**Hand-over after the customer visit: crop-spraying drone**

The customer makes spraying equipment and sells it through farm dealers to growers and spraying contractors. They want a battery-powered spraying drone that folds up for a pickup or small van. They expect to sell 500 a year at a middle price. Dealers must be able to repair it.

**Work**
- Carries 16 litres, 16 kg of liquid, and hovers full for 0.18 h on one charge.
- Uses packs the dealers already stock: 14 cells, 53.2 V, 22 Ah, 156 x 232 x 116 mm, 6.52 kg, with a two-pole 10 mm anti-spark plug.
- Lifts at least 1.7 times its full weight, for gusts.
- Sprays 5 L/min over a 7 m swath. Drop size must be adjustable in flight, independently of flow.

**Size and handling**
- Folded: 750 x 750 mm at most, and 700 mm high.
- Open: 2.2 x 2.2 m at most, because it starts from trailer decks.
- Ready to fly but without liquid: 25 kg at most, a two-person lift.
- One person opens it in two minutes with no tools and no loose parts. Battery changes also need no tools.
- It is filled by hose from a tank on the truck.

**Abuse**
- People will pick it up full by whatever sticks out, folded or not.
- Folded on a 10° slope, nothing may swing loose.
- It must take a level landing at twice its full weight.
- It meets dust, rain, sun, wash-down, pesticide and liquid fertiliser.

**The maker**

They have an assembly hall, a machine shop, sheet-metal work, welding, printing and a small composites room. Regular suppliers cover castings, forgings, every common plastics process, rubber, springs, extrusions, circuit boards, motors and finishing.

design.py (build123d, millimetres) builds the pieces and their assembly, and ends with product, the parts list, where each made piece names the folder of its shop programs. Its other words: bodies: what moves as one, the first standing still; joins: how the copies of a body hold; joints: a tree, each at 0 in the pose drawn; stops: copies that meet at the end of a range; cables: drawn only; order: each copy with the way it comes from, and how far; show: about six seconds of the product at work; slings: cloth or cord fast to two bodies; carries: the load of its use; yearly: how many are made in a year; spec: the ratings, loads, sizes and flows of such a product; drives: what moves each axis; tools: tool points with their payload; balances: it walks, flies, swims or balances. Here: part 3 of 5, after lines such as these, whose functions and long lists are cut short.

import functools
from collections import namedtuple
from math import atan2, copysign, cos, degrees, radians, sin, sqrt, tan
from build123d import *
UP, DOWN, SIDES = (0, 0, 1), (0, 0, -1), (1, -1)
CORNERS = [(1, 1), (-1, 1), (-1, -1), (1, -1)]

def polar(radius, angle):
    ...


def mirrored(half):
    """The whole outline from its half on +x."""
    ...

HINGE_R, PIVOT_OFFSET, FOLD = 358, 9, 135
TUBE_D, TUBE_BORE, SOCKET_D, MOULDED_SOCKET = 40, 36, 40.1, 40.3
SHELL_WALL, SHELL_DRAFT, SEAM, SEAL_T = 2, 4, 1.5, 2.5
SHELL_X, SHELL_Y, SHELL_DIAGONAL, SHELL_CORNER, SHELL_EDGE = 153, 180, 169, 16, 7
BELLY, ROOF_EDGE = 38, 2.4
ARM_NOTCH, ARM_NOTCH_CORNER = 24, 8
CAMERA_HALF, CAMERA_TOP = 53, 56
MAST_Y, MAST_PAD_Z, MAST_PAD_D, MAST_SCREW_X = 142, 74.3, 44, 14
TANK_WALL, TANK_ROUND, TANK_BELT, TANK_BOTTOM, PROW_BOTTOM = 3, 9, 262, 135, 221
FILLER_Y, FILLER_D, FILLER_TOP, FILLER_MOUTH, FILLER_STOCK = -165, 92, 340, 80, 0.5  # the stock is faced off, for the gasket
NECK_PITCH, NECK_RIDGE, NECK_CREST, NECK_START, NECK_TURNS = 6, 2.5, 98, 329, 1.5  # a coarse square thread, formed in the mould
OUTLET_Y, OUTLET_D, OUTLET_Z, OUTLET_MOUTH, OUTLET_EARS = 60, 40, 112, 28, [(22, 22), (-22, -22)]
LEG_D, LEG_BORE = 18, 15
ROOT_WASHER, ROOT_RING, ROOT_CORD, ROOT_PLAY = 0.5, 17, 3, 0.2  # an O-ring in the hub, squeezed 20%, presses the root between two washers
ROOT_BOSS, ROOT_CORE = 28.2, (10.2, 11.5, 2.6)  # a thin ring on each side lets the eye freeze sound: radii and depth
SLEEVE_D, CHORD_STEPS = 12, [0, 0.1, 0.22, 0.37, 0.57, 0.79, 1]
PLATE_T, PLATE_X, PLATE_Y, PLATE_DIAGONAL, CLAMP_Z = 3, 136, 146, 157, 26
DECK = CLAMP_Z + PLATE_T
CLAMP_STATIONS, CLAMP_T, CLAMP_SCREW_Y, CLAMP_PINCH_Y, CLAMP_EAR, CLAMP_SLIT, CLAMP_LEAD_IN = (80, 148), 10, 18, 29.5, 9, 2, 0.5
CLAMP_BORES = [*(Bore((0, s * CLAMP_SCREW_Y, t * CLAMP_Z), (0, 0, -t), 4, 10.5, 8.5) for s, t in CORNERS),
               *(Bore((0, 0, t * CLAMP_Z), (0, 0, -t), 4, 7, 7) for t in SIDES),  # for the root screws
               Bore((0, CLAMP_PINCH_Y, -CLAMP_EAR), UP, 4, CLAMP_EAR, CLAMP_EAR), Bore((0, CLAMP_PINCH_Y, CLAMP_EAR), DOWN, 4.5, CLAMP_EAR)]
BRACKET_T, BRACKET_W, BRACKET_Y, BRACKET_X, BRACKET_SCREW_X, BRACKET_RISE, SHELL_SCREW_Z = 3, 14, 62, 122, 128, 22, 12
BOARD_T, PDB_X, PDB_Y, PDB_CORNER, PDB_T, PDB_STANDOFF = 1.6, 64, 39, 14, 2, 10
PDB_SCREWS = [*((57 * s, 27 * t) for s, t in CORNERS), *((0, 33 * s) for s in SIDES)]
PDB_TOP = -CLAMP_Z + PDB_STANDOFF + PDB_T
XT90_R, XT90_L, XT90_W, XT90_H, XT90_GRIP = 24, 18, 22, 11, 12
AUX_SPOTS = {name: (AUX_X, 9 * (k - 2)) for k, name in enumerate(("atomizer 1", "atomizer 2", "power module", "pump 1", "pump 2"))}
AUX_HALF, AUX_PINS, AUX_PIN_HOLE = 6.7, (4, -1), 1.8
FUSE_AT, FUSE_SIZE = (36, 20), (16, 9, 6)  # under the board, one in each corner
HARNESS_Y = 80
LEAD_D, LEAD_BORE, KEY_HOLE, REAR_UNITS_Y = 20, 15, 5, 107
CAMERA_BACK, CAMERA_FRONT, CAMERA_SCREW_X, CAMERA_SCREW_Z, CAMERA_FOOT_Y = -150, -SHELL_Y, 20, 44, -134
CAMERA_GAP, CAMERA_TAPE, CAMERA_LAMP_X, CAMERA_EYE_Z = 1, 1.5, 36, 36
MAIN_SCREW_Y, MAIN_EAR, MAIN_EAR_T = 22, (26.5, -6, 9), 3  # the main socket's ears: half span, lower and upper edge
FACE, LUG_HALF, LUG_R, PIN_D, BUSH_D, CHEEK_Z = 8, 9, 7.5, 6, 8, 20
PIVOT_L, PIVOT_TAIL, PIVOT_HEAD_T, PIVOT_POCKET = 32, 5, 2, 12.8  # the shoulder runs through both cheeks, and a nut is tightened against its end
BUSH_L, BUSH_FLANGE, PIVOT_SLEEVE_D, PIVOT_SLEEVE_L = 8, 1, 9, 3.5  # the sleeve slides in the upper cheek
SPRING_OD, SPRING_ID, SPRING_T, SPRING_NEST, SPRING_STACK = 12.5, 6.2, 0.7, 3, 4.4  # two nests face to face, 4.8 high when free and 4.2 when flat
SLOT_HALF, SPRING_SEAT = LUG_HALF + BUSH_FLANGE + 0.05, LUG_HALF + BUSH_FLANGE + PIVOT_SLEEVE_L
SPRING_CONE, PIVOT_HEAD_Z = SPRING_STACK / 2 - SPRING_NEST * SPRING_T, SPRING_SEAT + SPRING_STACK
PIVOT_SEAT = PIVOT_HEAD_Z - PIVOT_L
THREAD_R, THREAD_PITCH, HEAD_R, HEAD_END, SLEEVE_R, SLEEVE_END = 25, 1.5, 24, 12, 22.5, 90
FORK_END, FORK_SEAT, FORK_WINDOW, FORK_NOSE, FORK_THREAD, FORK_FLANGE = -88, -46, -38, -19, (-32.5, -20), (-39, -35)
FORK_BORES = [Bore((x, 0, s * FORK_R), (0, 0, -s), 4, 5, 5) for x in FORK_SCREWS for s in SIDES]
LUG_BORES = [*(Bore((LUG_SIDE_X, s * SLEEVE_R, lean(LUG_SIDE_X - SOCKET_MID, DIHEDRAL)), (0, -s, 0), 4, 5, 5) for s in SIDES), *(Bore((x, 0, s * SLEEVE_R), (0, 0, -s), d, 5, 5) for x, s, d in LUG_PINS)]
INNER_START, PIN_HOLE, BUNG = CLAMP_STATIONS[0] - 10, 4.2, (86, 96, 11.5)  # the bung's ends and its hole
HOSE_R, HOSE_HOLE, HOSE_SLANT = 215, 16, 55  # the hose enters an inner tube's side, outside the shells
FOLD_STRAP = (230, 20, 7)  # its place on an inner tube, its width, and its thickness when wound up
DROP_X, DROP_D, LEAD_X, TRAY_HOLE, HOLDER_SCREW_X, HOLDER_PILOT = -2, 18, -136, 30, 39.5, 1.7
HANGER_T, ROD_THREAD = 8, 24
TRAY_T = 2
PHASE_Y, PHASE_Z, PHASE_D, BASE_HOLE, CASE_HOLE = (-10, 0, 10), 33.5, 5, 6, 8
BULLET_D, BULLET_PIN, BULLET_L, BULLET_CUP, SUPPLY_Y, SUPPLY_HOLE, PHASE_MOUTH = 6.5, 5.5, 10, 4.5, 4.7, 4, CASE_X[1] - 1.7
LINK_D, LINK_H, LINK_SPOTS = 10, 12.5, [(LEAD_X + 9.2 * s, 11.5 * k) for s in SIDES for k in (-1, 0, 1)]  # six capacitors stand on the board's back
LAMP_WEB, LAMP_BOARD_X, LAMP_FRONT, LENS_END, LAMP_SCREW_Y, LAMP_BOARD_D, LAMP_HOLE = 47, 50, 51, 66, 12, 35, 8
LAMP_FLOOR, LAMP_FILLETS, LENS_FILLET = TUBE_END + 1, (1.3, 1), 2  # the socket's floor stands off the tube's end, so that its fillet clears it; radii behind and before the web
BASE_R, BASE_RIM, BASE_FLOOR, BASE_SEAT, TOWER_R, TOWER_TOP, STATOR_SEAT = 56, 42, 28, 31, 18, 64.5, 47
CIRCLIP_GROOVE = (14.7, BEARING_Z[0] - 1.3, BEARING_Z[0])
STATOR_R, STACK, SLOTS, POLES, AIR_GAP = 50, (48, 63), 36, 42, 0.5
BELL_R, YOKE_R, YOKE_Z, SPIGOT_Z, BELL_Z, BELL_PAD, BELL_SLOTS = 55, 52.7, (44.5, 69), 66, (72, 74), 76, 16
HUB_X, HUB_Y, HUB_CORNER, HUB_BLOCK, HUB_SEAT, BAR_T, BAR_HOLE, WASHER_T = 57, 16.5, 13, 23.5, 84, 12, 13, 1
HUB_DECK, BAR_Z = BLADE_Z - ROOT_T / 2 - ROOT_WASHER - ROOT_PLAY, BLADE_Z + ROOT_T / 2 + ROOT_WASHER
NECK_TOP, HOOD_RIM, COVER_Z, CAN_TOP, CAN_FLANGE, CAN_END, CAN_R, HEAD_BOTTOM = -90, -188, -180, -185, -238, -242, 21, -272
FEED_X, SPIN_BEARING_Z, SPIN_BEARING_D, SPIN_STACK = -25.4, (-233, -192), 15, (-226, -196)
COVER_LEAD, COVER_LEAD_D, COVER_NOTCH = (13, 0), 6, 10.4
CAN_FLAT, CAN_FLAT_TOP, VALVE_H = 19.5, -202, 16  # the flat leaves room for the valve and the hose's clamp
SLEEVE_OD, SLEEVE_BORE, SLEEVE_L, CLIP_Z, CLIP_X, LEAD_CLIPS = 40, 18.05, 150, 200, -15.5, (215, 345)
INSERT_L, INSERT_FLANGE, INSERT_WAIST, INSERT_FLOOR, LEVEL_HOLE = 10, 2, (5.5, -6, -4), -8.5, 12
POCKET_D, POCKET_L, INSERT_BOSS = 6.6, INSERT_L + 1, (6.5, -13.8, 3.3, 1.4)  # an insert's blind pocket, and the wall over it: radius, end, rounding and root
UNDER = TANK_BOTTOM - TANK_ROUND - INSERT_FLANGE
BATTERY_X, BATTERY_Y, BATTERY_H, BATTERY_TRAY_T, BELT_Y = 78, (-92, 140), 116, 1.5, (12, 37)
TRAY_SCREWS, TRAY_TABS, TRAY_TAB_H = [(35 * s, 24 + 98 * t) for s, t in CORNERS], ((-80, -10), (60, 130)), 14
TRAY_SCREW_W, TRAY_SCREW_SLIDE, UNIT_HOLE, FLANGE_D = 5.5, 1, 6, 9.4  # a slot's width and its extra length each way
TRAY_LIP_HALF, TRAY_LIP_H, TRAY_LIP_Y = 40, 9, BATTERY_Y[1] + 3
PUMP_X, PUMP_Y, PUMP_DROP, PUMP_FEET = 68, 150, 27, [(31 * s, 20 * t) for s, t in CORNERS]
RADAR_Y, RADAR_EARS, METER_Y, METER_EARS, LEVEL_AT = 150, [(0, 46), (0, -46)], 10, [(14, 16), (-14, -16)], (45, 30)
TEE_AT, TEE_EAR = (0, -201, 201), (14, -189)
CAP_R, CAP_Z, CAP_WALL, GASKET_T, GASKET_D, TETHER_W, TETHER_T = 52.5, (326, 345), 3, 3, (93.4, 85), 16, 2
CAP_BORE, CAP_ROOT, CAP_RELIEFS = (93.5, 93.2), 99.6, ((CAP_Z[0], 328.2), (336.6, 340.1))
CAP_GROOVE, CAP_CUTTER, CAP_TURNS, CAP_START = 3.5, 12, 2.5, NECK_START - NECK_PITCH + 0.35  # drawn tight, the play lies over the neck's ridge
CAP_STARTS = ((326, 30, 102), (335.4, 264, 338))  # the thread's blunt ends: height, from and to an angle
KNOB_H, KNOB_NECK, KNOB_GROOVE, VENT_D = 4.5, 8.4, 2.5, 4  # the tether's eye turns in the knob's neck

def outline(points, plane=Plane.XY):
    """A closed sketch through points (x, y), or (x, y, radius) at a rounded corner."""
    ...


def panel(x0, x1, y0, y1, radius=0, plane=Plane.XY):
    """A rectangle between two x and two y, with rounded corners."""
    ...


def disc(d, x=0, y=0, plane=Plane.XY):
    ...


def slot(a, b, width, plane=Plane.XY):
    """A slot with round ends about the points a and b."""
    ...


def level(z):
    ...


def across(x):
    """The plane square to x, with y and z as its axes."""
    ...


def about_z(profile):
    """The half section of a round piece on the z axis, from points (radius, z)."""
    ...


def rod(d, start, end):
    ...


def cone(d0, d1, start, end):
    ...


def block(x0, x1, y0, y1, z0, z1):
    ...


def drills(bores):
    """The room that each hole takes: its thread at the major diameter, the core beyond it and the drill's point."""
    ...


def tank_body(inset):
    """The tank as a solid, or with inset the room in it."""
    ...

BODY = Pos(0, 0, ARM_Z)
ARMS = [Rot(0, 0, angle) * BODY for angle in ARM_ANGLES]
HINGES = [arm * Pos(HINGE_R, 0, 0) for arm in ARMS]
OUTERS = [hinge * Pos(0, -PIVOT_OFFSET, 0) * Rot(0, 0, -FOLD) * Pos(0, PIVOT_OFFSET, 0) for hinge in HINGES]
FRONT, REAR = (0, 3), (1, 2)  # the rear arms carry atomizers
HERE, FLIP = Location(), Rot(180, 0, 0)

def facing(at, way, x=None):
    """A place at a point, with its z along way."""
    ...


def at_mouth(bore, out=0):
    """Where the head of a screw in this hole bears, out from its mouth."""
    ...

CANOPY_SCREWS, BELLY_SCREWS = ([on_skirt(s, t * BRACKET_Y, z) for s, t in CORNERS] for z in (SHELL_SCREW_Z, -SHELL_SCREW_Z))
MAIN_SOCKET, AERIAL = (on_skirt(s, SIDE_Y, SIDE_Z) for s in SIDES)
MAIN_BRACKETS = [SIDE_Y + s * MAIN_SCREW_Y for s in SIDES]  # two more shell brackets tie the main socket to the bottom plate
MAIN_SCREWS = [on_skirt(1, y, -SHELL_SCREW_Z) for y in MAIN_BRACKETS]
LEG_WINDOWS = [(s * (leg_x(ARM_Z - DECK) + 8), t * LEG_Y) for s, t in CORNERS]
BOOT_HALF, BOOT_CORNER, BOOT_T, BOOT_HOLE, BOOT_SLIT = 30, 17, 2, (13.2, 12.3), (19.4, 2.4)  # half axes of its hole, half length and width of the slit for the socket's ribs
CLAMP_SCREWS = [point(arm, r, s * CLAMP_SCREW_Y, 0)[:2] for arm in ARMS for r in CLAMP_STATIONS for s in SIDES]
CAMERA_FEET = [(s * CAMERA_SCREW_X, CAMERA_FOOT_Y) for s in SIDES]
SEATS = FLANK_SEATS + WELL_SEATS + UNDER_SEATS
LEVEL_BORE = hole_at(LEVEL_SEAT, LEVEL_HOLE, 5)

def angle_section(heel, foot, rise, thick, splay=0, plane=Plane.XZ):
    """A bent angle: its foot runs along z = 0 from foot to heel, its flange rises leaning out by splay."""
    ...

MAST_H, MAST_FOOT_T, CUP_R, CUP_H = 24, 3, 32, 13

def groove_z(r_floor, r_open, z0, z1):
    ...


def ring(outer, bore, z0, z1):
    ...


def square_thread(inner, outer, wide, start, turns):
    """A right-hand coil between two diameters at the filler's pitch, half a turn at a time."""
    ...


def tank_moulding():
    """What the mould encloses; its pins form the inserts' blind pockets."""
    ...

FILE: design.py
@functools.cache
def tank_room():
    """The wall runs on unbroken over each insert."""
    r, end, crown, root = INSERT_BOSS
    boss = turned([(0, 0), (r + root, 0), (r + root, 0.5 - TANK_WALL), (r, 0.5 - TANK_WALL - root), (r, end, crown), (0, end)])
    with BuildPart() as part:
        add(tank_body(TANK_WALL))
        add([seat * boss for seat in SEATS], mode=Mode.SUBTRACT)
    return part.part


def make_tank():
    with BuildPart() as part:
        add(tank_moulding())
        add(tank_room(), mode=Mode.SUBTRACT)
        add(rod(NECK_CREST, (0, FILLER_Y, FILLER_TOP), (0, FILLER_Y, FILLER_TOP + FILLER_STOCK)), mode=Mode.SUBTRACT)
        add([rod(FILLER_MOUTH, (0, FILLER_Y, FILLER_TOP - 6), (0, FILLER_Y, FILLER_TOP)), rod(OUTLET_MOUTH, (0, OUTLET_Y, OUTLET_Z), (0, OUTLET_Y, OUTLET_Z + 6)), *drills([LEVEL_BORE])], mode=Mode.SUBTRACT)
    return part.part


def cap_moulding():
    rim, top = CAP_Z
    with BuildPart() as part:
        revolve(about_z([(CAP_BORE[0] / 2, rim), (CAP_R, rim), (CAP_R - 0.4, top, 2.5), (5.2, top), (5, top + KNOB_H, 1), (VENT_D / 2, top + KNOB_H), (VENT_D / 2 + 0.1, top - CAP_WALL), (CAP_BORE[1] / 2, top - CAP_WALL)]), Axis.Z)
        for angle in (30, 150, 270):  # grip ridges
            revolve(about_z([(33, top), (33.6, top + 1.2), (36.4, top + 1.2), (37, top)]).rotate(Axis.Z, angle + 150), Axis.Z, 60)
    return part.part


def make_filler_cap():
    """Its thread overlaps the neck's by 2.3 a side. It is milled, for want of an unscrewing core"""
    with BuildPart() as part:
        add(cap_moulding())
        for coil in square_thread(FILLER_D, CAP_ROOT - 0.04, CAP_GROOVE, CAP_START, CAP_TURNS):
            add(coil, mode=Mode.SUBTRACT)
        add([rod(CAP_ROOT, (0, 0, low), (0, 0, high)) for low, high in CAP_RELIEFS], mode=Mode.SUBTRACT)
        for z, start, end in CAP_STARTS:
            with BuildSketch(level(z)):
                with BuildLine(mode=Mode.PRIVATE):
                    way = CenterArc((0, 0), (CAP_ROOT - CAP_CUTTER) / 2 - 0.03, start, end - start)
                SlotArc(way, CAP_CUTTER)
            extrude(amount=CAP_GROOVE, mode=Mode.SUBTRACT)
        revolve(groove_z(KNOB_NECK / 2, KNOB_NECK, CAP_Z[1], CAP_Z[1] + KNOB_GROOVE), Axis.Z, mode=Mode.SUBTRACT)
    return part.part


def make_cap_gasket():
    """Closed-cell EPDM: 90 N, which a hand's 2 N m gives, squeezes it by a third."""
    return ring(*GASKET_D, 0, GASKET_T)


TETHER_RING, TETHER_GRIP, TETHER_BEND, TETHER_EYE = 52.4, FILLER_D - 2, 3, KNOB_NECK + 0.4
TETHER_OUT = CAP_R + 1 + TETHER_T + TETHER_BEND
TETHER_H = CAP_Z[1] - CAP_Z[0] + 2 * TETHER_T


def make_cap_tether():
    """A ring that is stretched over the neck, a strap up the front and an eye on the cap's knob."""
    t, r, out = TETHER_T, TETHER_BEND, TETHER_OUT
    with BuildPart() as part:
        extrude(outline([(-40, 0), (-out, 0, r + t), (-out, TETHER_H, r + t), (0, TETHER_H), (0, TETHER_H - t), (t - out, TETHER_H - t, r), (t - out, t, r), (-40, t)], Plane.YZ), TETHER_W / 2, both=True)
        add([rod(2 * TETHER_RING, (0, 0, 0), (0, 0, t)), rod(TETHER_W + 2, (0, 0, TETHER_H - t), (0, 0, TETHER_H))])
        add([rod(TETHER_GRIP, (0, 0, 0), (0, 0, t)), rod(TETHER_EYE, (0, 0, TETHER_H - t), (0, 0, TETHER_H))], mode=Mode.SUBTRACT)
    return part.part


TRAY_SLOTS = [((s * 12, y), (s * 48, y + 16)) for s in SIDES for y in range(-52, 90, 16)]
TRAY_HEEL, TRAY_WAIST, TRAY_SLOT_W = BATTERY_X + 3, BATTERY_X - 3, 7


def make_battery_tray():
    t = BATTERY_TRAY_T
    with BuildPart() as part:
        extrude(panel(-TRAY_WAIST, TRAY_WAIST, BATTERY_Y[0] + 6, BATTERY_Y[1] - 3, 4), t)
        for y0, y1 in TRAY_TABS:
            tab = extrude(angle_section(TRAY_HEEL, TRAY_WAIST - 5, TRAY_TAB_H, t, 0, Plane.XZ.offset(-y0)), y0 - y1)
            add(mirror(tab, Plane.YZ, mode=Mode.PRIVATE))
        extrude(angle_section(TRAY_LIP_Y, BATTERY_Y[1] - 5, TRAY_LIP_H, t, 0, Plane.YZ), TRAY_LIP_HALF, both=True)  # stops the battery from sliding back
        add([extrude(slot(a, b, TRAY_SLOT_W), t, mode=Mode.PRIVATE) for a, b in TRAY_SLOTS], mode=Mode.SUBTRACT)
        add([extrude(slot((x, y - TRAY_SCREW_SLIDE), (x, y + TRAY_SCREW_SLIDE), TRAY_SCREW_W), t, mode=Mode.PRIVATE) for x, y in TRAY_SCREWS], mode=Mode.SUBTRACT)
    return part.part


# ======== Standard parts
HEADS = {"ISO4762": {3: (5.5, 3), 4: (7, 4), 8: (13, 8)}, "ISO7380": {3: (5.7, 1.65), 4: (7.6, 2.2), 6: (10.5, 3.3)}, "TAPPING": {2.2: (4.2, 1.8), 2.9: (5.5, 2.4)}}
NUTS = {"ISO4032 M3": (3, 5.5, 2.4), "ISO10511 M3": (3, 5.5, 4), "ISO10511 M4": (4, 7, 5), "ISO4035 M5": (5, 8, 2.7), "ISO4035 M6": (6, 10, 3.2)}


def hexagon(flats, z):
    return outline([polar(flats / sqrt(3), 60 * k) for k in range(6)], level(z))


@functools.cache
def make_fastener(name):
    """A screw or nut by the name of its standard."""
    standard, size = name.split()
    with BuildPart() as part:
        if name in NUTS:
            d, flats, high = NUTS[name]
            extrude(hexagon(flats, 0), high)
            add(rod(d, (0, 0, 0), (0, 0, high)), mode=Mode.SUBTRACT)
        else:
            d, length = (float(v) for v in size.lstrip("M").split("x"))
            wide, high = HEADS[standard][d]
            crown = [(wide / 2, 0.9 * high), (0.45 * wide, high)] if standard == "ISO4762" else [(wide / 2, 0.15 * high), (0.43 * wide, 0.5 * high), (0.22 * wide, high)]
            tip = (0.1 * d, 0.8 * d) if standard == "TAPPING" else (0.38 * d, 0.12 * d)
            revolve(about_z([(0, -length), (tip[0], -length), (d / 2, tip[1] - length), (d / 2, 0), (wide / 2, 0), *crown, (0, high)]), Axis.Z)
            extrude(hexagon(0.75 * d if standard == "ISO4762" else 0.6 * d, high), -0.55 * high, mode=Mode.SUBTRACT)
    return part.part


def turned(profile):
    with BuildPart() as part:
        revolve(about_z(profile), Axis.Z)
    return part.part


def make_flange_screw(length):
    """ISO 7380-2 M4: a button head on a flange."""
    with BuildPart() as part:
        add(make_fastener(f"ISO7380 M4x{length}"))
        add(rod(FLANGE_D, (0, 0, 0), (0, 0, 0.8)))
    return part.part


PIVOT_THREAD = (-PIVOT_L - 0.8, -PIVOT_L - PIVOT_TAIL)


def make_pivot_screw():
    """A shoulder screw with a low head, which bears on z = 0."""
    (neck, end), r, top = PIVOT_THREAD, PIN_D / 2 - 0.01, PIVOT_HEAD_T
    with BuildPart() as part:
        revolve(about_z([(0, end), (2, end), (2.5, end + 0.5), (2.5, neck), (1.93, neck), (1.93, -PIVOT_L), (r, -PIVOT_L), (r, 0), (5, 0), (5, top - 0.4), (4.6, top), (0, top)]), Axis.Z)
        extrude(hexagon(3, top), -2.4, mode=Mode.SUBTRACT)
    return part.part


def make_pivot_washer():
    return ring(10, 5.3, 0, WASHER_T)


def make_hinge_bush():
    end = BUSH_FLANGE - BUSH_L
    return turned([(PIN_D / 2 + 0.02, end), (BUSH_D / 2 - 0.3, end), (BUSH_D / 2, end + 0.5), (BUSH_D / 2, 0), (6, 0), (6, BUSH_FLANGE), (PIN_D / 2 + 0.02, BUSH_FLANGE)])


def make_pivot_sleeve():
    return ring(PIVOT_SLEEVE_D - 0.05, PIN_D + 0.05, 0, PIVOT_SLEEVE_L)


def make_disc_spring():
    """As squeezed; its inner edge stands on z = 0."""
    inner, outer = SPRING_ID / 2, SPRING_OD / 2
    return turned([(inner, 0), (outer, SPRING_CONE), (outer, SPRING_CONE + SPRING_T), (inner, SPRING_T)])


def wave_washer(outer, bore, thick, high):
    """Three waves, at its working height."""
    rise = (high - thick) / 2
    edges = [Edge.make_spline([(*polar(d / 2, a), rise + rise * cos(radians(3 * a))) for a in range(0, 360, 10)], periodic=True) for d in (bore, outer)]
    with BuildPart() as part:
        extrude(Face.make_surface_from_curves(*edges), thick, dir=UP)
    return part.part


def make_motor_dowel():
    return turned([(0, 0), (1.2, 0), (1.5, 0.3), (1.5, 9.7), (1.2, 10), (0, 10)])


def o_ring(bore, cord):
    with BuildPart() as part:
        Torus((bore + cord) / 2, cord / 2)
    return part.part


def grommet(hole, bore, flange, wall):
    """The panel's outer face lies on z = 0."""
    return turned([(bore / 2, 2, 0.4), (flange / 2, 2, 0.8), (flange / 2, 0), (hole / 2, 0), (hole / 2, -wall), (flange / 2, -wall), (flange / 2, -wall - 2, 0.8), (bore / 2, -wall - 2, 0.4)])


def make_plate_grommet():
    return grommet(LEAD_D, LEAD_BORE, 25, PLATE_T)


def make_floor_grommet():
    return grommet(LEAD_D, LEAD_BORE, 25, SHELL_WALL)


def make_lead_grommet():
    return grommet(TRAY_HOLE, 24, 37, TRAY_T)


def make_lamp_grommet():
    return grommet(LAMP_HOLE, 4, 11, LAMP_WEB - LAMP_FLOOR)

def make_blind_grommet():
    """As it sits in an inner tube, bent to its wall."""
    with BuildPart() as part:
        for d, outer, bore in ((HOSE_HOLE, TUBE_D, TUBE_BORE), (21, TUBE_D + 4, TUBE_D), (21, TUBE_BORE, TUBE_BORE - 4)):
            add(Pos(HOSE_R, 0, 0) * Rot(0, 90, 0) * ring(outer, bore, -12, 12) & rod(d, (HOSE_R, 0, 0), (HOSE_R, TUBE_D, 0)))
    return part.part


def on_hose(y):
    """Where the hose's middle is, on its slant through an inner tube's side."""
    return HOSE_R + ((TUBE_D + TUBE_BORE) / 4 - y) / tan(radians(HOSE_SLANT)), y, 0


def make_hose_grommet():
    with BuildPart() as part:
        add(make_blind_grommet())
        add(rod(8.1, on_hose(5), on_hose(30)), mode=Mode.SUBTRACT)
    return part.part


def make_tube_bung():
    x0, x1, hole = BUNG
    return ring(TUBE_BORE + 0.1, hole, 0, x1 - x0)


def make_fold_strap():
    """As it is wound up for flight; on the folded craft it goes round the lamp of the arm beside it."""
    _, wide, thick = FOLD_STRAP
    return ring(TUBE_D + 2 * thick, SOCKET_D, 0, wide)


def make_hanger_plug():
    with BuildPart() as part:
        revolve(about_z([(0, -2.5), (14, -2.5, 0.8), (14, 0), (ROD_THREAD / 2, 0), (ROD_THREAD / 2, 6), (ROD_THREAD / 2 - 1, 7), (9, 7), (9, 0), (0, 0)]), Axis.Z)
        add(block(-10, 10, -1, 1, -2.5, -1), mode=Mode.SUBTRACT)
    return part.part


def make_level_grommet():
    r, back = LEVEL_HOLE / 2, -TANK_WALL
    return turned([(4, 2), (8, 2), (8, 0), (r, 0), (r, back), (r + 0.6, back - 0.3), (r - 0.4, back - 2), (4, back - 2)])


def make_vent_valve():
    """Lets air in and no liquid out; z = 0 is the cap's top."""
    r = VENT_D / 2 + 0.15
    return turned([(1.2, -12), (1.6, -12), (2.4, -CAP_WALL - 1), (3.5, -CAP_WALL - 1), (3.5, -CAP_WALL), (r + 0.1, -CAP_WALL), (r, KNOB_H), (r + 0.5, KNOB_H), (r - 0.3, KNOB_H + 0.8), (1.2, KNOB_H + 0.8)])


def make_circlip():
    with BuildPart() as part:
        extrude(disc(2 * CIRCLIP_GROOVE[0]), 1.2)
        extrude(disc(24.6, 0.5), 1.2, mode=Mode.SUBTRACT)
        add(block(5, 20, -3, 3, 0, 1.2), mode=Mode.SUBTRACT)
    return part.part


def make_standoff():
    with BuildPart() as part:
        add(rod(6.49, (0, 0, 0), (0, 0, PDB_STANDOFF)))
        chamfer(part.edges().filter_by(GeomType.CIRCLE), 0.44)
        extrude(hexagon(5.5, 0).rotate(Axis.Z, 30), PDB_STANDOFF, mode=Mode.INTERSECT)
        add(rod(3, (0, 0, 0), (0, 0, PDB_STANDOFF)), mode=Mode.SUBTRACT)
    return part.part


def make_tank_insert():
    """Set hot: the plastic flows into its waist and its opposed knurls, 7 across, and holds 500 N for good. The knurls aren't drawn"""
    waist, low, high = INSERT_WAIST
    with BuildPart() as part:
        add([rod(POCKET_D + 0.04, (0, 0, -INSERT_L), (0, 0, 0)), rod(11, (0, 0, 0), (0, 0, INSERT_FLANGE))])
        revolve(groove_z(waist / 2, POCKET_D, low, high), Axis.Z, mode=Mode.SUBTRACT)
        add(rod(4, (0, 0, INSERT_FLOOR), (0, 0, INSERT_FLANGE)), mode=Mode.SUBTRACT)
    return part.part


def make_skid_plug():
    return turned([(0, -10), (LEG_BORE / 2 - 0.5, -10), (LEG_BORE / 2, -9), (LEG_BORE / 2, 0), (LEG_D / 2 - 0.1, 0), (LEG_D / 2 - 0.1, 2.5, 1.5), (0, 2.5)])


def make_hose_barb():
    return turned([(1.6, -4), (2.5, -4), (2.5, 0), (3.8, 0), (3.8, 3), (2.6, 3), (2.6, 9), (3, 9), (2.4, 13), (1.6, 13)])


def make_drip_valve():
    """Its sprung ball isn't drawn"""
    with BuildPart() as part:
        extrude(hexagon(8, 0).rotate(Axis.Z, 30), VALVE_H)
        add(rod(5, (0, 0, -4), (0, 0, 0)))
        add([rod(3.2, (0, 0, -4), (0, 0, VALVE_H)), rod(5, (0, 0, VALVE_H - 5.5), (0, 0, VALVE_H))], mode=Mode.SUBTRACT)
    return part.part


def leg_clip(y, z):
    """Its eye runs from (-y, -z) to (y, z)."""
    eye = (CLIP_X, -y, -z), (CLIP_X, y, z)
    with BuildPart() as part:
        add([rod(LEG_D + 3, (0, 0, -5), (0, 0, 5)), rod(11.4, *eye)])
        add([rod(LEG_D, (0, 0, -5), (0, 0, 5)), rod(8.4, *eye), block(0, 12, -3, 3, -5, 5)], mode=Mode.SUBTRACT)
    return part.part


def make_hose_clip():
    return leg_clip(4, 0)


def make_lead_clip():
    """The leads are pushed in sideways, plugs and all."""
    with BuildPart() as part:
        add(leg_clip(0, 5))
        add(block(CLIP_X - 6, CLIP_X, -1.5, 1.5, -5, 5), mode=Mode.SUBTRACT)
    return part.part


# ======== Bought units
def round_the_stator(half, z0, z1):
    one = extrude(outline([*half, *((r, -y) for r, y in half[::-1])], level(z0)), z1 - z0, mode=Mode.PRIVATE)
    return [one.rotate(Axis.Z, 360 * k / SLOTS) for k in range(SLOTS)]


@functools.cache
def make_stator_core():
    with BuildPart() as part:
        add([ring(78, 70, *STACK), ring(2 * TOWER_R + 6, 2 * TOWER_R + 0.04, STATOR_SEAT, STACK[1])])
        add([block(20, 36, -2, 2, STACK[0] + 2, STACK[1] - 2).rotate(Axis.Z, 90 * k) for k in range(4)])
        add(round_the_stator([(38, 1.7), (48.8, 1.7), (48.8, 3.4), (STATOR_R - 0.1, 3.4)], *STACK))
    return part.part


def make_stator_winding():
    low, high = STACK[0] - 2.5, STACK[1] + 2.3
    with BuildPart() as part:
        add(round_the_stator([(39.2, 3.2), (48.4, 3.9)], low, high))
        add(ring(82, 77, low - 0.5, low + 1.5))
        add(make_stator_core(), mode=Mode.SUBTRACT)
    return part.part


def make_magnet_ring():
    with BuildPart() as part:
        add(ring(2 * BELL_R, 2 * YOKE_R, *YOKE_Z))
        add([block(STATOR_R + AIR_GAP, YOKE_R + 0.5, -3.1, 3.1, STACK[0] - 1, STACK[1] + 1).rotate(Axis.Z, 360 * k / POLES) for k in range(POLES)])
    return part.part


def make_atomizer_stator():
    return ring(35.96, 18, *SPIN_STACK)


def make_atomizer_rotor():
    return ring(17, 8.04, SPIN_STACK[0] + 2, SPIN_STACK[1] - 2)


def module(long, wide, high, sockets=0):
    """A cased electronic unit standing on z = 0, with a row of keyed sockets in both ends."""
    with BuildPart() as part:
        extrude(panel(-wide / 2, wide / 2, -long / 2, long / 2, 3), high)
        chamfer(part.faces().sort_by(Axis.Z)[-1].edges(), 1)
        for k in range(sockets):
            x = (k - (sockets - 1) / 2) * 9
            add([block(x - 3.5, x + 3.5, y - 1.5, y + 1.5, high / 2 - 2, high / 2 + 2) for y in (-long / 2, long / 2)], mode=Mode.SUBTRACT)
    return part.part


def make_damping_pad():
    with BuildPart() as part:
        extrude(panel(-22, 22, -33, 33, 4), 4)
    return part.part


def make_motor_socket():
    with BuildPart() as part:
        add(block(0, XT90_L, -XT90_W / 2, XT90_W / 2, 0, XT90_H))
        extrude(outline(XT90_KEY, across(XT90_L)), -XT90_NOSE, mode=Mode.SUBTRACT)
    return part.part


PLUG_GRIP = 0.02
XT90_KEY, XT90_NOSE = [(-9.8, 1.2), (7, 1.2), (9.8, 4), (9.8, 7), (7, 9.8), (-9.8, 9.8)], 9


def tight(key):
    """A plug's nose, which is a little wider than its socket."""
    return [(x + copysign(PLUG_GRIP, x), y) for x, y in key]


def make_motor_plug():
    with BuildPart() as part:
        add(block(XT90_L, XT90_L + XT90_GRIP, -XT90_W / 2, XT90_W / 2, 0.1, XT90_H))
        extrude(outline(tight(XT90_KEY), across(XT90_L)), -XT90_NOSE)
    return part.part


def make_bullet_socket():
    """Its mouth is on z = 0."""
    return turned([(0, -BULLET_L), (BULLET_D / 2, -BULLET_L), (BULLET_D / 2, 0), (BULLET_PIN / 2, 0), (BULLET_PIN / 2, -7.5), (0, -7.5)])


def make_bullet_plug():
    """Its solder cup stands on z = 0."""
    r = BULLET_PIN / 2 + PLUG_GRIP
    return turned([(0, -7), (r - 0.5, -7), (r, -6.3), (r, 0), (BULLET_D / 2, 0), (BULLET_D / 2, BULLET_CUP), (0, BULLET_CUP)])


def make_link_capacitor():
    """A can on its plastic base, which covers its leads."""
    half = LINK_D / 2 + 0.15
    with BuildPart() as part:
        extrude(panel(-half, half, -half, half, 1), 1)
        add(turned([(0, 0), (LINK_D / 2, 0), (LINK_D / 2, LINK_H, 0.5), (0, LINK_H)]))
    return part.part


XT30_KEY = [(-5.7, -2), (4.7, -2), (5.7, -1), (5.7, 1), (4.7, 2), (-5.7, 2)]


def make_outlet_socket():
    with BuildPart() as part:
        add(block(-AUX_HALF, AUX_HALF, -3, 3, 0, 8))
        extrude(outline(XT30_KEY, level(8)), -5, mode=Mode.SUBTRACT)
    return part.part


def make_outlet_plug():
    with BuildPart() as part:
        add(block(-AUX_HALF, AUX_HALF, -3, 3, 8, 14))
        extrude(outline(tight(XT30_KEY), level(8)), -5)
    return part.part


def make_feed_fuse():
    long, wide, high = FUSE_SIZE
    with BuildPart() as part:
        extrude(panel(-long / 2, long / 2, -wide / 2, wide / 2, 1), high)
    return part.part


def make_main_socket():
    """On the shell's side: z points out of the wall and y up. Its ears are screwed through the shell into two brackets, which take a 100 N pull on the plug with 70 MPa."""
    half, low, high = MAIN_EAR
    with BuildPart() as part:
        extrude(outline([(-8, 0), (40, 0), (40, 11), (36, 17), (16, 24), (-8, 24)], Plane.YZ), 18, both=True)
        chamfer(part.edges().filter_by(lambda e: abs(e.center().X) > 17 and e.center().Z > 12), 4)
        extrude(panel(-half, half, low, high, 3), MAIN_EAR_T)
        add([block(-13, 13, -8, 4, 8.5, 20), *(MAIN_SOCKET.inverse() * at * rod(3.4, (0, 0, -1), (0, 0, MAIN_EAR_T + 1)) for at in MAIN_SCREWS)], mode=Mode.SUBTRACT)
    return part.part


def make_battery_plug():
    with BuildPart() as part:
        extrude(panel(-16, 16, 4, 23, 4, Plane.XZ.offset(8)), 30)
        add(block(-13 - PLUG_GRIP, 13 + PLUG_GRIP, -8, 4, 8.5, 20))
        add([block(x - 1, x + 1, -38, -12, 21.5, 24) for x in (-8, -3, 3, 8)] + [block(-17, 17, -38, -12, z - 1, z + 1) for z in (10, 15)])
    return part.part


def make_radio_aerial():
    with BuildPart() as part:
        add([rod(6, (0, 0, -8), (0, 0, 0)), rod(10, (0, 0, 0), (0, 0, 22)), rod(11, (0, -2, 22), (0, 6, 22)), cone(10, 7, (0, -2, 22), (0, -50, 22))])
    return part.part


def camera_outline(y, foot, more=0):
    """It follows the canopy's window, CAMERA_GAP inside it."""
    less = CAMERA_GAP - more
    return outline(mirrored([(CAMERA_HALF - less, foot), (CAMERA_HALF - less, CAMERA_TOP - less, ARM_NOTCH_CORNER - less)]), Plane.XZ.offset(-y))


def make_camera_seal():
    with BuildPart() as part:
        extrude(camera_outline(CAMERA_FRONT + 0.5, SEAL_T - 1, CAMERA_TAPE), -8)
        extrude(camera_outline(CAMERA_FRONT + 0.5, 0), -8, mode=Mode.SUBTRACT)
    return part.part


def make_camera():
    """A pilot camera between two work lamps."""
    with BuildPart() as part:
        extrude(camera_outline(CAMERA_BACK, SEAM / 2), CAMERA_BACK - CAMERA_FRONT)
        for s in SIDES:  # a bezel round each lamp
            with BuildSketch(Plane.XZ.offset(-CAMERA_FRONT)), Locations((s * CAMERA_LAMP_X, CAMERA_EYE_Z)):
                RectangleRounded(27, 27, 6)
                RectangleRounded(24, 24, 4.5, mode=Mode.SUBTRACT)
            extrude(amount=1.2)
        for x, d in ((-CAMERA_LAMP_X, 20), (0, 14), (CAMERA_LAMP_X, 20)):
            add(cone(d - 3, d + 2, (x, CAMERA_FRONT + 4, CAMERA_EYE_Z), (x, CAMERA_FRONT, CAMERA_EYE_Z)), mode=Mode.SUBTRACT)
        add([rod(3, (s * CAMERA_SCREW_X, CAMERA_BACK, CAMERA_SCREW_Z), (s * CAMERA_SCREW_X, CAMERA_BACK - 7, CAMERA_SCREW_Z)) for s in SIDES], mode=Mode.SUBTRACT)
    return part.part


def make_work_lamp():
    return turned([(0, 0), (8, 0), (8, 1.5), (4, 3.5), (0, 4)])


def make_antenna():
    with BuildPart() as part:
        revolve(about_z([(0, 0), (CUP_R - 3.5, 0), (CUP_R - 3.5, CUP_H - 0.5, 2.5), (0, CUP_H + 0.5)]), Axis.Z)
        extrude(outline([(-4, CUP_R - 8), (4, CUP_R - 8), (0, CUP_R + 1)], level(CUP_H - 2)), 2)  # points the compass
    return part.part


def make_battery():
    (y0, y1), x = BATTERY_Y, BATTERY_X
    with BuildPart() as part:
        extrude(panel(-x, x, y0, y1, 5, level(3)), BATTERY_H - 3)
        fillet(part.faces().sort_by(Axis.Z)[-1].edges(), 4)
        add([block(s * 62 - 8, s * 62 + 8, y0 + 8, y1 - 4, 0, 3) for s in SIDES])
        add(extrude(panel(-x - 1, x + 1, y0 - 1, y1 + 1, 0, level(57)), 1, mode=Mode.PRIVATE) - extrude(panel(1 - x, x - 1, y0 + 1, y1 - 1, 4, level(57)), 1, mode=Mode.PRIVATE), mode=Mode.SUBTRACT)
    return part.part


def make_battery_strap():
    x, low, plane = BATTERY_X, -BATTERY_TRAY_T, Plane.XZ.offset(-BELT_Y[0])
    with BuildPart() as part:
        extrude(panel(-x - 1.2, x + 1.2, low - 1.2, BATTERY_H + 1.2, 4.2, plane), BELT_Y[0] - BELT_Y[1])
        extrude(panel(-x, x, low, BATTERY_H, 3, plane), BELT_Y[0] - BELT_Y[1], mode=Mode.SUBTRACT)
    return part.part


def make_strainer():
    """The mesh in its windows isn't drawn"""
    with BuildPart() as part:
        add(turned([(0, -55), (32, -55), (FILLER_MOUTH / 2 - 0.5, 0), (42, 0), (42, 1), (FILLER_MOUTH / 2 - 1.3, 1), (31.1, -54), (0, -54)]))
        add([block(23, 45, -11, 11, -52, -12).rotate(Axis.Z, 60 * k) for k in range(6)], mode=Mode.SUBTRACT)
    return part.part


OUTLET_PORT_Z, OUTLET_PORT_X, OUTLET_RING_Z, OUTLET_CORD = 105, 32, 117, 3


def make_tank_outlet():
    """A flanged cup with an O-ring's groove, a filter cage and two 10 mm hose tails."""
    z, port, r = OUTLET_Z, OUTLET_PORT_Z, OUTLET_D / 2
    with BuildPart() as part:
        revolve(about_z([(0, 97), (16, 97), (17, z - 2), (r + 5, z - 2), (r + 5, UNDER), (r + 0.3, UNDER), (r + 0.3, z), (13, z), (12, z + 30), (11, z + 30), (12, 100), (0, 100)]), Axis.Z)
        revolve(groove_z(r + 0.8 * OUTLET_CORD, r, OUTLET_RING_Z - 2, OUTLET_RING_Z + 2), Axis.Z, mode=Mode.SUBTRACT)
        add([block(-14, 14, -5, 5, z + 4, z + 26).rotate(Axis.Z, angle) for angle in (0, 90)], mode=Mode.SUBTRACT)
        for x, y in OUTLET_EARS:
            add(extrude(slot((x / 2, y / 2), (x, y), 12, level(UNDER)), -3, mode=Mode.PRIVATE) - rod(OUTLET_D + 8, (0, 0, z), (0, 0, UNDER)) - rod(UNIT_HOLE, (x, y, z), (x, y, UNDER)))
        add(rod(10, (-OUTLET_PORT_X, 0, port), (OUTLET_PORT_X, 0, port)) - rod(23, (0, 0, 99), (0, 0, z)))
        add(rod(7, (-OUTLET_PORT_X, 0, port), (OUTLET_PORT_X, 0, port)), mode=Mode.SUBTRACT)
    return part.part


def with_ears(part, ears):
    """Screw ears 3 thick on a unit that hangs under the tank."""
    with BuildPart() as unit:
        add(part)
        for x, y in ears:
            extrude(slot((0, 0), (x, y), 12), -3)
        add([rod(UNIT_HOLE, (x, y, -3), (x, y, 0)) for x, y in ears], mode=Mode.SUBTRACT)
    return unit.part


PUMP_PORTS, PUMP_NOSE, PUMP_BELL = ((0, OUTLET_PORT_Z - UNDER, 10.5), (0, -40, 6.5)), -50, (44, 73)


def make_pump():
    z = -PUMP_DROP
    with BuildPart() as part:
        extrude(panel(-38, 38, -27, 27, 6), -3)
        extrude(panel(-24, 24, -52, -2, 8, Plane.XZ.offset(-PUMP_NOSE - 15)), -42)
        add([rod(46, (0, 7, z), (0, PUMP_BELL[0] - 1, z)), block(-10, 10, 0, 27, -8, -2), rod(8, (0, 40, z), (0, PUMP_BELL[1] - 4, z))])
        add([rod(d, (x, PUMP_NOSE, port), (x, PUMP_NOSE + 16, port)) for x, port, d in PUMP_PORTS])
        add([*(rod(d - 2.5, (x, PUMP_NOSE, port), (x, PUMP_NOSE + 20, port)) for x, port, d in PUMP_PORTS), *(rod(UNIT_HOLE, (x, y, -3), (x, y, 0)) for x, y in PUMP_FEET)], mode=Mode.SUBTRACT)
    return part.part


def make_pump_rotor():
    z, (y0, y1) = -PUMP_DROP, PUMP_BELL
    with BuildPart() as part:
        add(rod(44, (0, y0, z), (0, y1, z)))
        add([rod(8.05, (0, y0, z), (0, y1 - 3.9, z)), *(rod(6, (x, y1 - 2, z + dz), (x, y1, z + dz)) for x, dz in (polar(14, 60 * k) for k in range(6)))], mode=Mode.SUBTRACT)
    return part.part


def make_radar():
    with BuildPart() as part:
        extrude(panel(-28, 28, -39, 39, 6), -20, taper=5)
    return with_ears(part.part, RADAR_EARS)


METER_PORT = (30, -13, -28)  # inlets' x, height, outlet's y


def make_flow_meter():
    x, z, y = METER_PORT
    with BuildPart() as part:
        extrude(panel(-18, 18, -10, 10, 4), -22)
        add([rod(6.5, (-x, 0, z), (x, 0, z)), rod(6.5, (0, 0, z), (0, y, z))])
        add([rod(4.5, (-x, 0, z), (x, 0, z)), rod(4.4, (0, 0, z), (0, y, z))], mode=Mode.SUBTRACT)
    return with_ears(part.part, METER_EARS)


def make_level_sensor():
    """Its stem squeezes the grommet by 15%, and a barb holds behind it."""
    back = -TANK_WALL - 2
    return turned([(0, -35), (3.5, -35), (4, -30), (4, back - 4), (4.8, back - 0.5), (4.8, back), (4.3, back), (4.3, 2), (8, 2), (8, 8), (0, 8)])


TEE_PORT, TEE_STEM = 22, (0, 17, -10.6)


def make_hose_tee():
    x, y = TEE_EAR[0], TEE_EAR[1] - TEE_AT[1]
    top = PROW_BOTTOM - TANK_ROUND - INSERT_FLANGE - TEE_AT[2]
    with BuildPart() as part:
        add([rod(14, (-TEE_PORT, 0, 0), (TEE_PORT, 0, 0)), rod(13, (0, 0, 0), TEE_STEM), block(-11, 11, -7.5, 0, -8, 4)])
        extrude(slot((x, -1), (x, y), 11, level(top)), -3)
        add([rod(8, (-TEE_PORT, 0, 0), (TEE_PORT, 0, 0)), rod(7.9, (0, 0, 0), TEE_STEM), rod(4.5, (x, y, 0), (x, y, top))], mode=Mode.SUBTRACT)
    return part.part


def ball_track(d, wide):
    return [(d / 2, 0.3 * wide), (d / 2 - 0.1 * wide, 0.5 * wide), (d / 2, 0.7 * wide)]


def make_inner_ring(outer, bore, wide):
    return turned([(bore / 2, 0), (outer / 2, 0), *ball_track(outer, wide), (outer / 2, wide), (bore / 2, wide)])


def make_outer_ring(outer, land, bore, wide):
    """With its two seals, which lie 0.3 below its faces."""
    return turned([(outer / 2, 0), (outer / 2, wide), (land / 2, wide), (land / 2, wide - 0.3), (bore / 2, wide - 0.3), *ball_track(bore, wide)[::-1], (bore / 2, 0.3), (land / 2, 0.3), (land / 2, 0)])


def make_shaft_washer():
    return ring(16, 6.4, 0, 1.6)


def make_blade_sleeve():
    return ring(SLEEVE_D, 8.1, 0, BAR_Z - HUB_DECK)


def make_friction_washer():
    return ring(ROOT_BOSS - 0.2, SLEEVE_D + 0.2, 0, ROOT_WASHER)


def make_disc_washer():
    return ring(12, 4.3, 0, WASHER_T)


def make_sealing_washer():
    return ring(7, 3.2, 0, WASHER_T)


def make_case_sleeve():
    return ring(CASE_HOLE + 0.1, BULLET_D - 0.2, -3, 2)


def make_base_sleeve():
    return ring(BASE_HOLE + 0.1, PHASE_D + 0.1, -1.5, 1.5)


def make_cover_sleeve():
    return ring(COVER_LEAD_D + 0.1, 4.7, SPIN_BEARING_Z[1] - 0.5, COVER_Z + 0.5)


def make_spindle_seal():
    return turned([(3, 5.5), (4, 4.5), (4, 1.5), (7, 1.5), (7, 7), (8, 7), (8, 0), (3.2, 0), (3, 4.5)])


def make_atomizer_driver():
    return module(34, 18, 10)


# ======== Every piece: what it is, where its copies stand, and on which body
PIECES, PLACES, SETS, BODIES = {}, {}, {}, {"frame": []}
CARBON, ANODISED, NYLON, CAST = "#232426 plastic", "#1b1b1d anodised", "#222224 plastic", "#2a2a2c paint"


def fit(name, entry, frames=(HERE,), spots=(HERE,), on=None):
    """Copies at each spot in each frame; on names the body of each frame's copies."""
    PIECES[name], PLACES[name], SETS[name] = entry, [frame * spot for frame in frames for spot in spots], len(frames)
    for k, body in enumerate(on or ()):
        BODIES.setdefault(body, []).extend(of(name, k))


def of(name, k=None):
    """The names of all copies, or of those in frame k."""
    count = len(PLACES[name])
    each = count // SETS[name]
    return [f"{name}-{i + 1}" for i in (range(count) if k is None else range(k * each, (k + 1) * each))]


def place_of(copy):
    name, _, number = copy.rpartition("-")
    return PLACES[name][int(number) - 1]


def make(name, material, finish, *where, **more):
    fit(name, {"folder": name.lower().replace(" ", "_"), "material": material, "finish": finish, **more}, *where)


def buy(name, what, material, finish, grams, *where, **more):
    fit(name, {"bought": what, "material": material, "finish": finish, "grams": grams, **more}, *where)


def standard(name, what, *where, finish="stainless steel"):
    fit(name, {"bought": what, "finish": finish}, *where)


def thread(male, d, pitch, start, end):
    return {"male": male, "d": d, "pitch": pitch, "from": list(start), "to": list(end)}


def at_level(z, spots, turn=HERE):
    return [Pos(x, y, z) * turn for x, y in spots]


OUTER, COLLAR, ROTOR = ([f"{kind} {k + 1}" for k in range(4)] for kind in ("outer arm", "collar", "rotor"))
BLADES = [[f"blade {k + 1}{side}" for side in "ab"] for k in range(4)]
SPRAY_ARM, DISCS, PUMP_ROTORS = [OUTER[k] for k in REAR], ["disc 1", "disc 2"], ["pump 1", "pump 2"]
ALONG_X, BLACK = Rot(0, 90, 0), "blackened steel"
FIBRE, LAMINATE, AL, PROFILE, DIE, SHEET, GF = "carbon fibre", "phenolic laminate", "aluminium 6061-T6", "aluminium 6063-T6", "aluminium A380", "aluminium 5052-H32", "PA6-GF30"

# Every metal thread without a nylon insert is set with medium thread-locker.
# Centre frame
make("Bottom plate", LAMINATE, CARBON, [BODY * Pos(0, 0, -DECK)])
make("Top plate", LAMINATE, CARBON, [BODY * Pos(0, 0, CLAMP_Z)])
buy("Plate grommet", "rubber grommet for a 20 mm hole, 20 x 15, 3 mm panel", "rubber", "black rubber", 2.17, [BODY], [Pos(0, HARNESS_Y, z) for z in (-CLAMP_Z, DECK)], flexible=True)
make("Root clamp", AL, ANODISED, ARMS, [Pos(r, 0, 0) for r in CLAMP_STATIONS])
standard("Lower clamp screw", "ISO4762 M4x10", [BODY], at_level(-DECK, CLAMP_SCREWS, FLIP))
standard("Upper clamp screw", "ISO4762 M4x10", [BODY], at_level(DECK, CLAMP_SCREWS))
standard("Pinch screw", "ISO4762 M4x16", PLACES["Root clamp"], [Pos(0, CLAMP_PINCH_Y, CLAMP_EAR)])
standard("Root screw", "ISO7380 M4x8", PLACES["Root clamp"], [at_mouth(b) for b in CLAMP_BORES[4:6]])  # cross pins, as at the hinge
BRACKET_SPOTS = [Rot(0, 0, a) * Pos(0, s * BRACKET_Y, -CLAMP_Z) for a in (0, 180) for s in SIDES]
LOWER_BRACKETS = [*BRACKET_SPOTS, *(Pos(0, y, -CLAMP_Z) for y in MAIN_BRACKETS)]
make("Shell bracket", SHEET, ANODISED, [BODY], [*LOWER_BRACKETS, *(FLIP * spot for spot in BRACKET_SPOTS)])
standard("Bracket screw", "ISO7380 M3x6", PLACES["Shell bracket"], [Pos(BRACKET_SCREW_X, 0, -PLATE_T) * FLIP])
standard("Belly screw", "ISO7380 M3x5", [BODY], BELLY_SCREWS, finish=BLACK)
buy("Sealing washer", "rubber sealing washer 3.2 x 7 x 1, EPDM", "rubber EPDM", "black rubber", 0.04, [BODY], CANOPY_SCREWS)
standard("Canopy screw", "ISO7380 M3x6", [BODY], [at * Pos(0, 0, WASHER_T) for at in CANOPY_SCREWS])
make("Lower shell", "ASA", "white plastic", [BODY])
buy("Floor grommet", "rubber grommet for a 20 mm hole, 20 x 15, 2 mm panel", "rubber", "black rubber", 1.99, [BODY * Pos(0, HARNESS_Y, SHELL_WALL - BELLY)], flexible=True)  # the bay drains and breathes here
make("Leg boot", "rubber EPDM", "black rubber", [BODY], [Pos(x, y, -BELLY - BOOT_T) * Rot(0, 0, 180 * (x < 0)) for x, y in LEG_WINDOWS])
make("Canopy", "ASA", "white plastic", [BODY])
make("Side seal", "foam", "black foam", [BODY], [Rot(0, 0, a) * Pos(0, 0, -1) for a in (0, 180)])
make("End seal", "foam", "black foam", [BODY], [Rot(0, 0, a) * Pos(0, 0, -1) for a in (0, 180)])
make("Arm grommet", "rubber EPDM", "black rubber", ARMS, [Pos(SHELL_DIAGONAL, 0, 0)])

buy("Board standoff", "hexagon standoff M3 x 10, female-female, 5.5 across flats, brass", "brass", "brass", 1.6, [BODY], at_level(-CLAMP_Z, PDB_SCREWS), threads=[thread(False, 3, 0.5, (0, 0, z), (0, 0, PDB_STANDOFF / 2)) for z in (0, PDB_STANDOFF)])
standard("Standoff screw", "ISO7380 M3x8", [BODY], at_level(-DECK, PDB_SCREWS, FLIP))
make("Distribution board", "FR4", "black plastic", [BODY * Pos(0, 0, PDB_TOP - PDB_T)])
standard("Board screw", "ISO7380 M3x6", [BODY], at_level(PDB_TOP, PDB_SCREWS))
MOTOR_PORTS, OUTLETS = [arm * Pos(XT90_R, 0, PDB_TOP) for arm in ARMS], [BODY * Pos(x, y, PDB_TOP) for x, y in AUX_SPOTS.values()]
buy("Motor socket", "XT90 board socket, 90 A, 100 V", "PA6", "yellow plastic", 9, MOTOR_PORTS)
buy("Motor plug", "XT90 cable plug, 90 A, 100 V", "PA6", "yellow plastic", 9, MOTOR_PORTS)
buy("Outlet socket", "XT30 2+2 board socket, 15 A with CAN pair", "PA6", "yellow plastic", 2, OUTLETS)
buy("Outlet plug", "XT30 2+2 cable plug, 15 A with CAN pair", "PA6", "yellow plastic", 2, OUTLETS)
buy("Feed fuse", "surface-mount fuse 125 A, 75 V DC", "ceramic", "light grey plastic", 3, [BODY], at_level(PDB_TOP - PDB_T, [(s * FUSE_AT[0], t * FUSE_AT[1]) for s, t in CORNERS], FLIP))
buy("Main socket", "QS10 anti-spark panel socket, 10 mm contacts, 200 A, 400 A for 10 s, 100 V", "PA6", "#3a3b3d plastic", 65, [BODY * MAIN_SOCKET])
standard("Socket screw", "ISO7380 M3x8", [BODY], [at * Pos(0, 0, MAIN_EAR_T) for at in MAIN_SCREWS], finish=BLACK)
buy("Battery plug", "QS10 anti-spark cable plug, 10 mm contacts, 200 A, 400 A for 10 s, 100 V", "PA6", "#2c2d2f plastic", 45, [BODY * MAIN_SOCKET])
buy("Radio aerial", "2.4 GHz elbow aerial with bulkhead stud", "TPU", "black plastic", 12, [BODY * AERIAL], threads=[thread(True, 6, 1, (0, 0, 0), (0, 0, -8))])
standard("Aerial nut", "ISO4035 M6", [BODY * AERIAL], [Pos(0, 0, -SHELL_WALL) * FLIP])
AVIONICS = {"Flight controller": ((0, 0, DECK + 4), (72, 48, 20, 4), "sprayer flight controller with inertial sensors and barometer, 5 V 3 W", 90),
            "Power module": ((0, -82, DECK), (34, 54, 15, 3), "power module, 12 to 14 cells in, 5 V 3 A and 12 V 4 A out", 45),
            "Bus hub": ((38, REAR_UNITS_Y, DECK), (50, 40, 13, 3), "CAN bus hub, 12 V", 40),
            "Radio": ((-38, REAR_UNITS_Y, DECK), (50, 38, 14, 3), "2.4 GHz control and video radio, 12 V 4 W", 70)}
buy("Damping pad", "adhesive damping foam pad 66 x 44 x 4", "foam", "grey foam", 2, [BODY * Pos(0, 0, DECK)])
for unit, (spot, size, what, grams) in AVIONICS.items():
    buy(unit, what, "aluminium", "dark grey paint", grams, [BODY * Pos(*spot)])
make("Camera bracket", SHEET, ANODISED, [BODY * Pos(0, CAMERA_BACK, DECK) * Rot(0, 0, -90)])
standard("Camera foot screw", "ISO7380 M3x6", [BODY], at_level(CLAMP_Z, CAMERA_FEET, FLIP))
CAMERA = "HD pilot camera with two LED work lamps, 12 V 10 W"
buy("Camera", CAMERA, "aluminium", "#111112 plastic", 110, [BODY], threads=[thread(False, 3, 0.5, (s * CAMERA_SCREW_X, CAMERA_BACK, CAMERA_SCREW_Z), (s * CAMERA_SCREW_X, CAMERA_BACK - 7, CAMERA_SCREW_Z)) for s in SIDES])
buy("Work lamp", CAMERA, "PC", "light grey plastic", 2, [BODY], [facing((-s * CAMERA_LAMP_X, CAMERA_FRONT + 4, CAMERA_EYE_Z), (0, -1, 0)) for s in SIDES])
buy("Camera seal", "adhesive foam tape 8 x 1.5, EPDM", "foam", "black foam", 0.4, [BODY])
standard("Camera screw", "ISO4762 M3x8", [BODY], [facing((s * CAMERA_SCREW_X, CAMERA_BACK + BRACKET_T, CAMERA_SCREW_Z), (0, 1, 0)) for s in SIDES])
MAST = BODY * Pos(0, MAST_Y, MAST_PAD_Z)
make("Antenna mast", GF, NYLON, [MAST])
standard("Mast screw", "ISO7380 M3x10", [MAST], at_level(MAST_FOOT_T, [(s * MAST_SCREW_X, 0) for s in SIDES]))
standard("Mast nut", "ISO10511 M3", [MAST], at_level(-SHELL_WALL, [(s * MAST_SCREW_X, 0) for s in SIDES], FLIP))
make("Antenna cup", GF, NYLON, [MAST * Pos(0, 0, MAST_H)])
buy("Antenna", "satellite antenna with compass, 5 V", "ASA", "white plastic", 40, [MAST * Pos(0, 0, MAST_H + 2.2)])

# Arms and hinges
make("Inner tube", FIBRE, CARBON, ARMS)
buy("Tube bung", "closed-cell foam cable bung for a 36 mm bore, cross-slit, EPDM", "foam", "black foam", 1.2, ARMS, [Pos(BUNG[0], 0, 0) * ALONG_X])  # keeps water and a leak in the arm out of the bay
buy("Hose grommet", "rubber grommet for a 16 mm hole, its skin pierced for the hose, 2 mm panel", "rubber EPDM", "black rubber", 1.5, [ARMS[k] for k in REAR], flexible=True)
buy("Blind grommet", "rubber grommet, blind, for a 16 mm hole, 2 mm panel", "rubber EPDM", "black rubber", 1.5, [ARMS[k] for k in FRONT], flexible=True)
buy("Fold strap", "hook-and-loop strap 20 x 500, hooks on one side and loops on the other, one end sewn to a loop for a 40 mm tube", "fabric", "black fabric", 11, ARMS, [Pos(FOLD_STRAP[0], 0, 0) * ALONG_X])
make("Hinge fork", AL, ANODISED, HINGES, threads=[thread(True, 2 * THREAD_R, THREAD_PITCH, (FORK_THREAD[0], 0, 0), (FORK_THREAD[1], 0, 0))])
# Fork, lug and side screws are cross pins: their tips stand in the tubes' holes and take no pull.
standard("Fork screw", "ISO7380 M4x5", HINGES, [at_mouth(b) for b in FORK_BORES])
buy("Pivot screw", "low-head shoulder screw 6 x 32, M5 x 5, head 10 x 2, 12.9", "alloy steel 12.9", BLACK, 8.8, HINGES, [Pos(0, -PIVOT_OFFSET, PIVOT_HEAD_Z)], threads=[thread(True, 5, 0.8, *((0, 0, z) for z in PIVOT_THREAD))])
# The nut's 3 N m clamp the washer to the shoulder's end, steel on steel: the springs are set by the shoulder's length, and folding can only turn all three as one.
standard("Pivot washer", "ISO7089 M5", HINGES, [Pos(0, -PIVOT_OFFSET, PIVOT_SEAT) * FLIP])
standard("Pivot nut", "ISO4035 M5", HINGES, [Pos(0, -PIVOT_OFFSET, PIVOT_SEAT - WASHER_T) * FLIP])
buy("Pivot sleeve", "spacer sleeve 6 x 9 x 3.5, hardened stainless", "stainless steel 420", "stainless steel", 0.94, HINGES, [Pos(0, -PIVOT_OFFSET, SPRING_SEAT - PIVOT_SLEEVE_L)])
buy("Pivot spring", "disc spring DIN 2093 A, 12.5 x 6.2 x 0.7, 610 N, stainless", "stainless spring steel 301", "stainless steel", 0.51, HINGES,
    [Pos(0, -PIVOT_OFFSET, z) * turn * Pos(0, 0, k * SPRING_T) for z, turn in ((SPRING_SEAT, HERE), (PIVOT_HEAD_Z, FLIP)) for k in range(SPRING_NEST)])
make("Hinge lug", AL, ANODISED, OUTERS, [HERE], OUTER)
buy("Hinge bush", "flanged plain bush 6 x 8 x 8, flange 12, solid bronze", "phosphor bronze", "bronze", 2.1, OUTERS, [Pos(0, -PIVOT_OFFSET, 0) * turn * Pos(0, 0, LUG_HALF) for turn in (HERE, FLIP)], OUTER)
standard("Lug screw", "ISO7380 M4x5", OUTERS, [at_mouth(b) for b in LUG_BORES[:-1]], OUTER)
standard("Lug top screw", "ISO7380 M3x4", OUTERS, [at_mouth(LUG_BORES[-1])], OUTER, finish=BLACK)
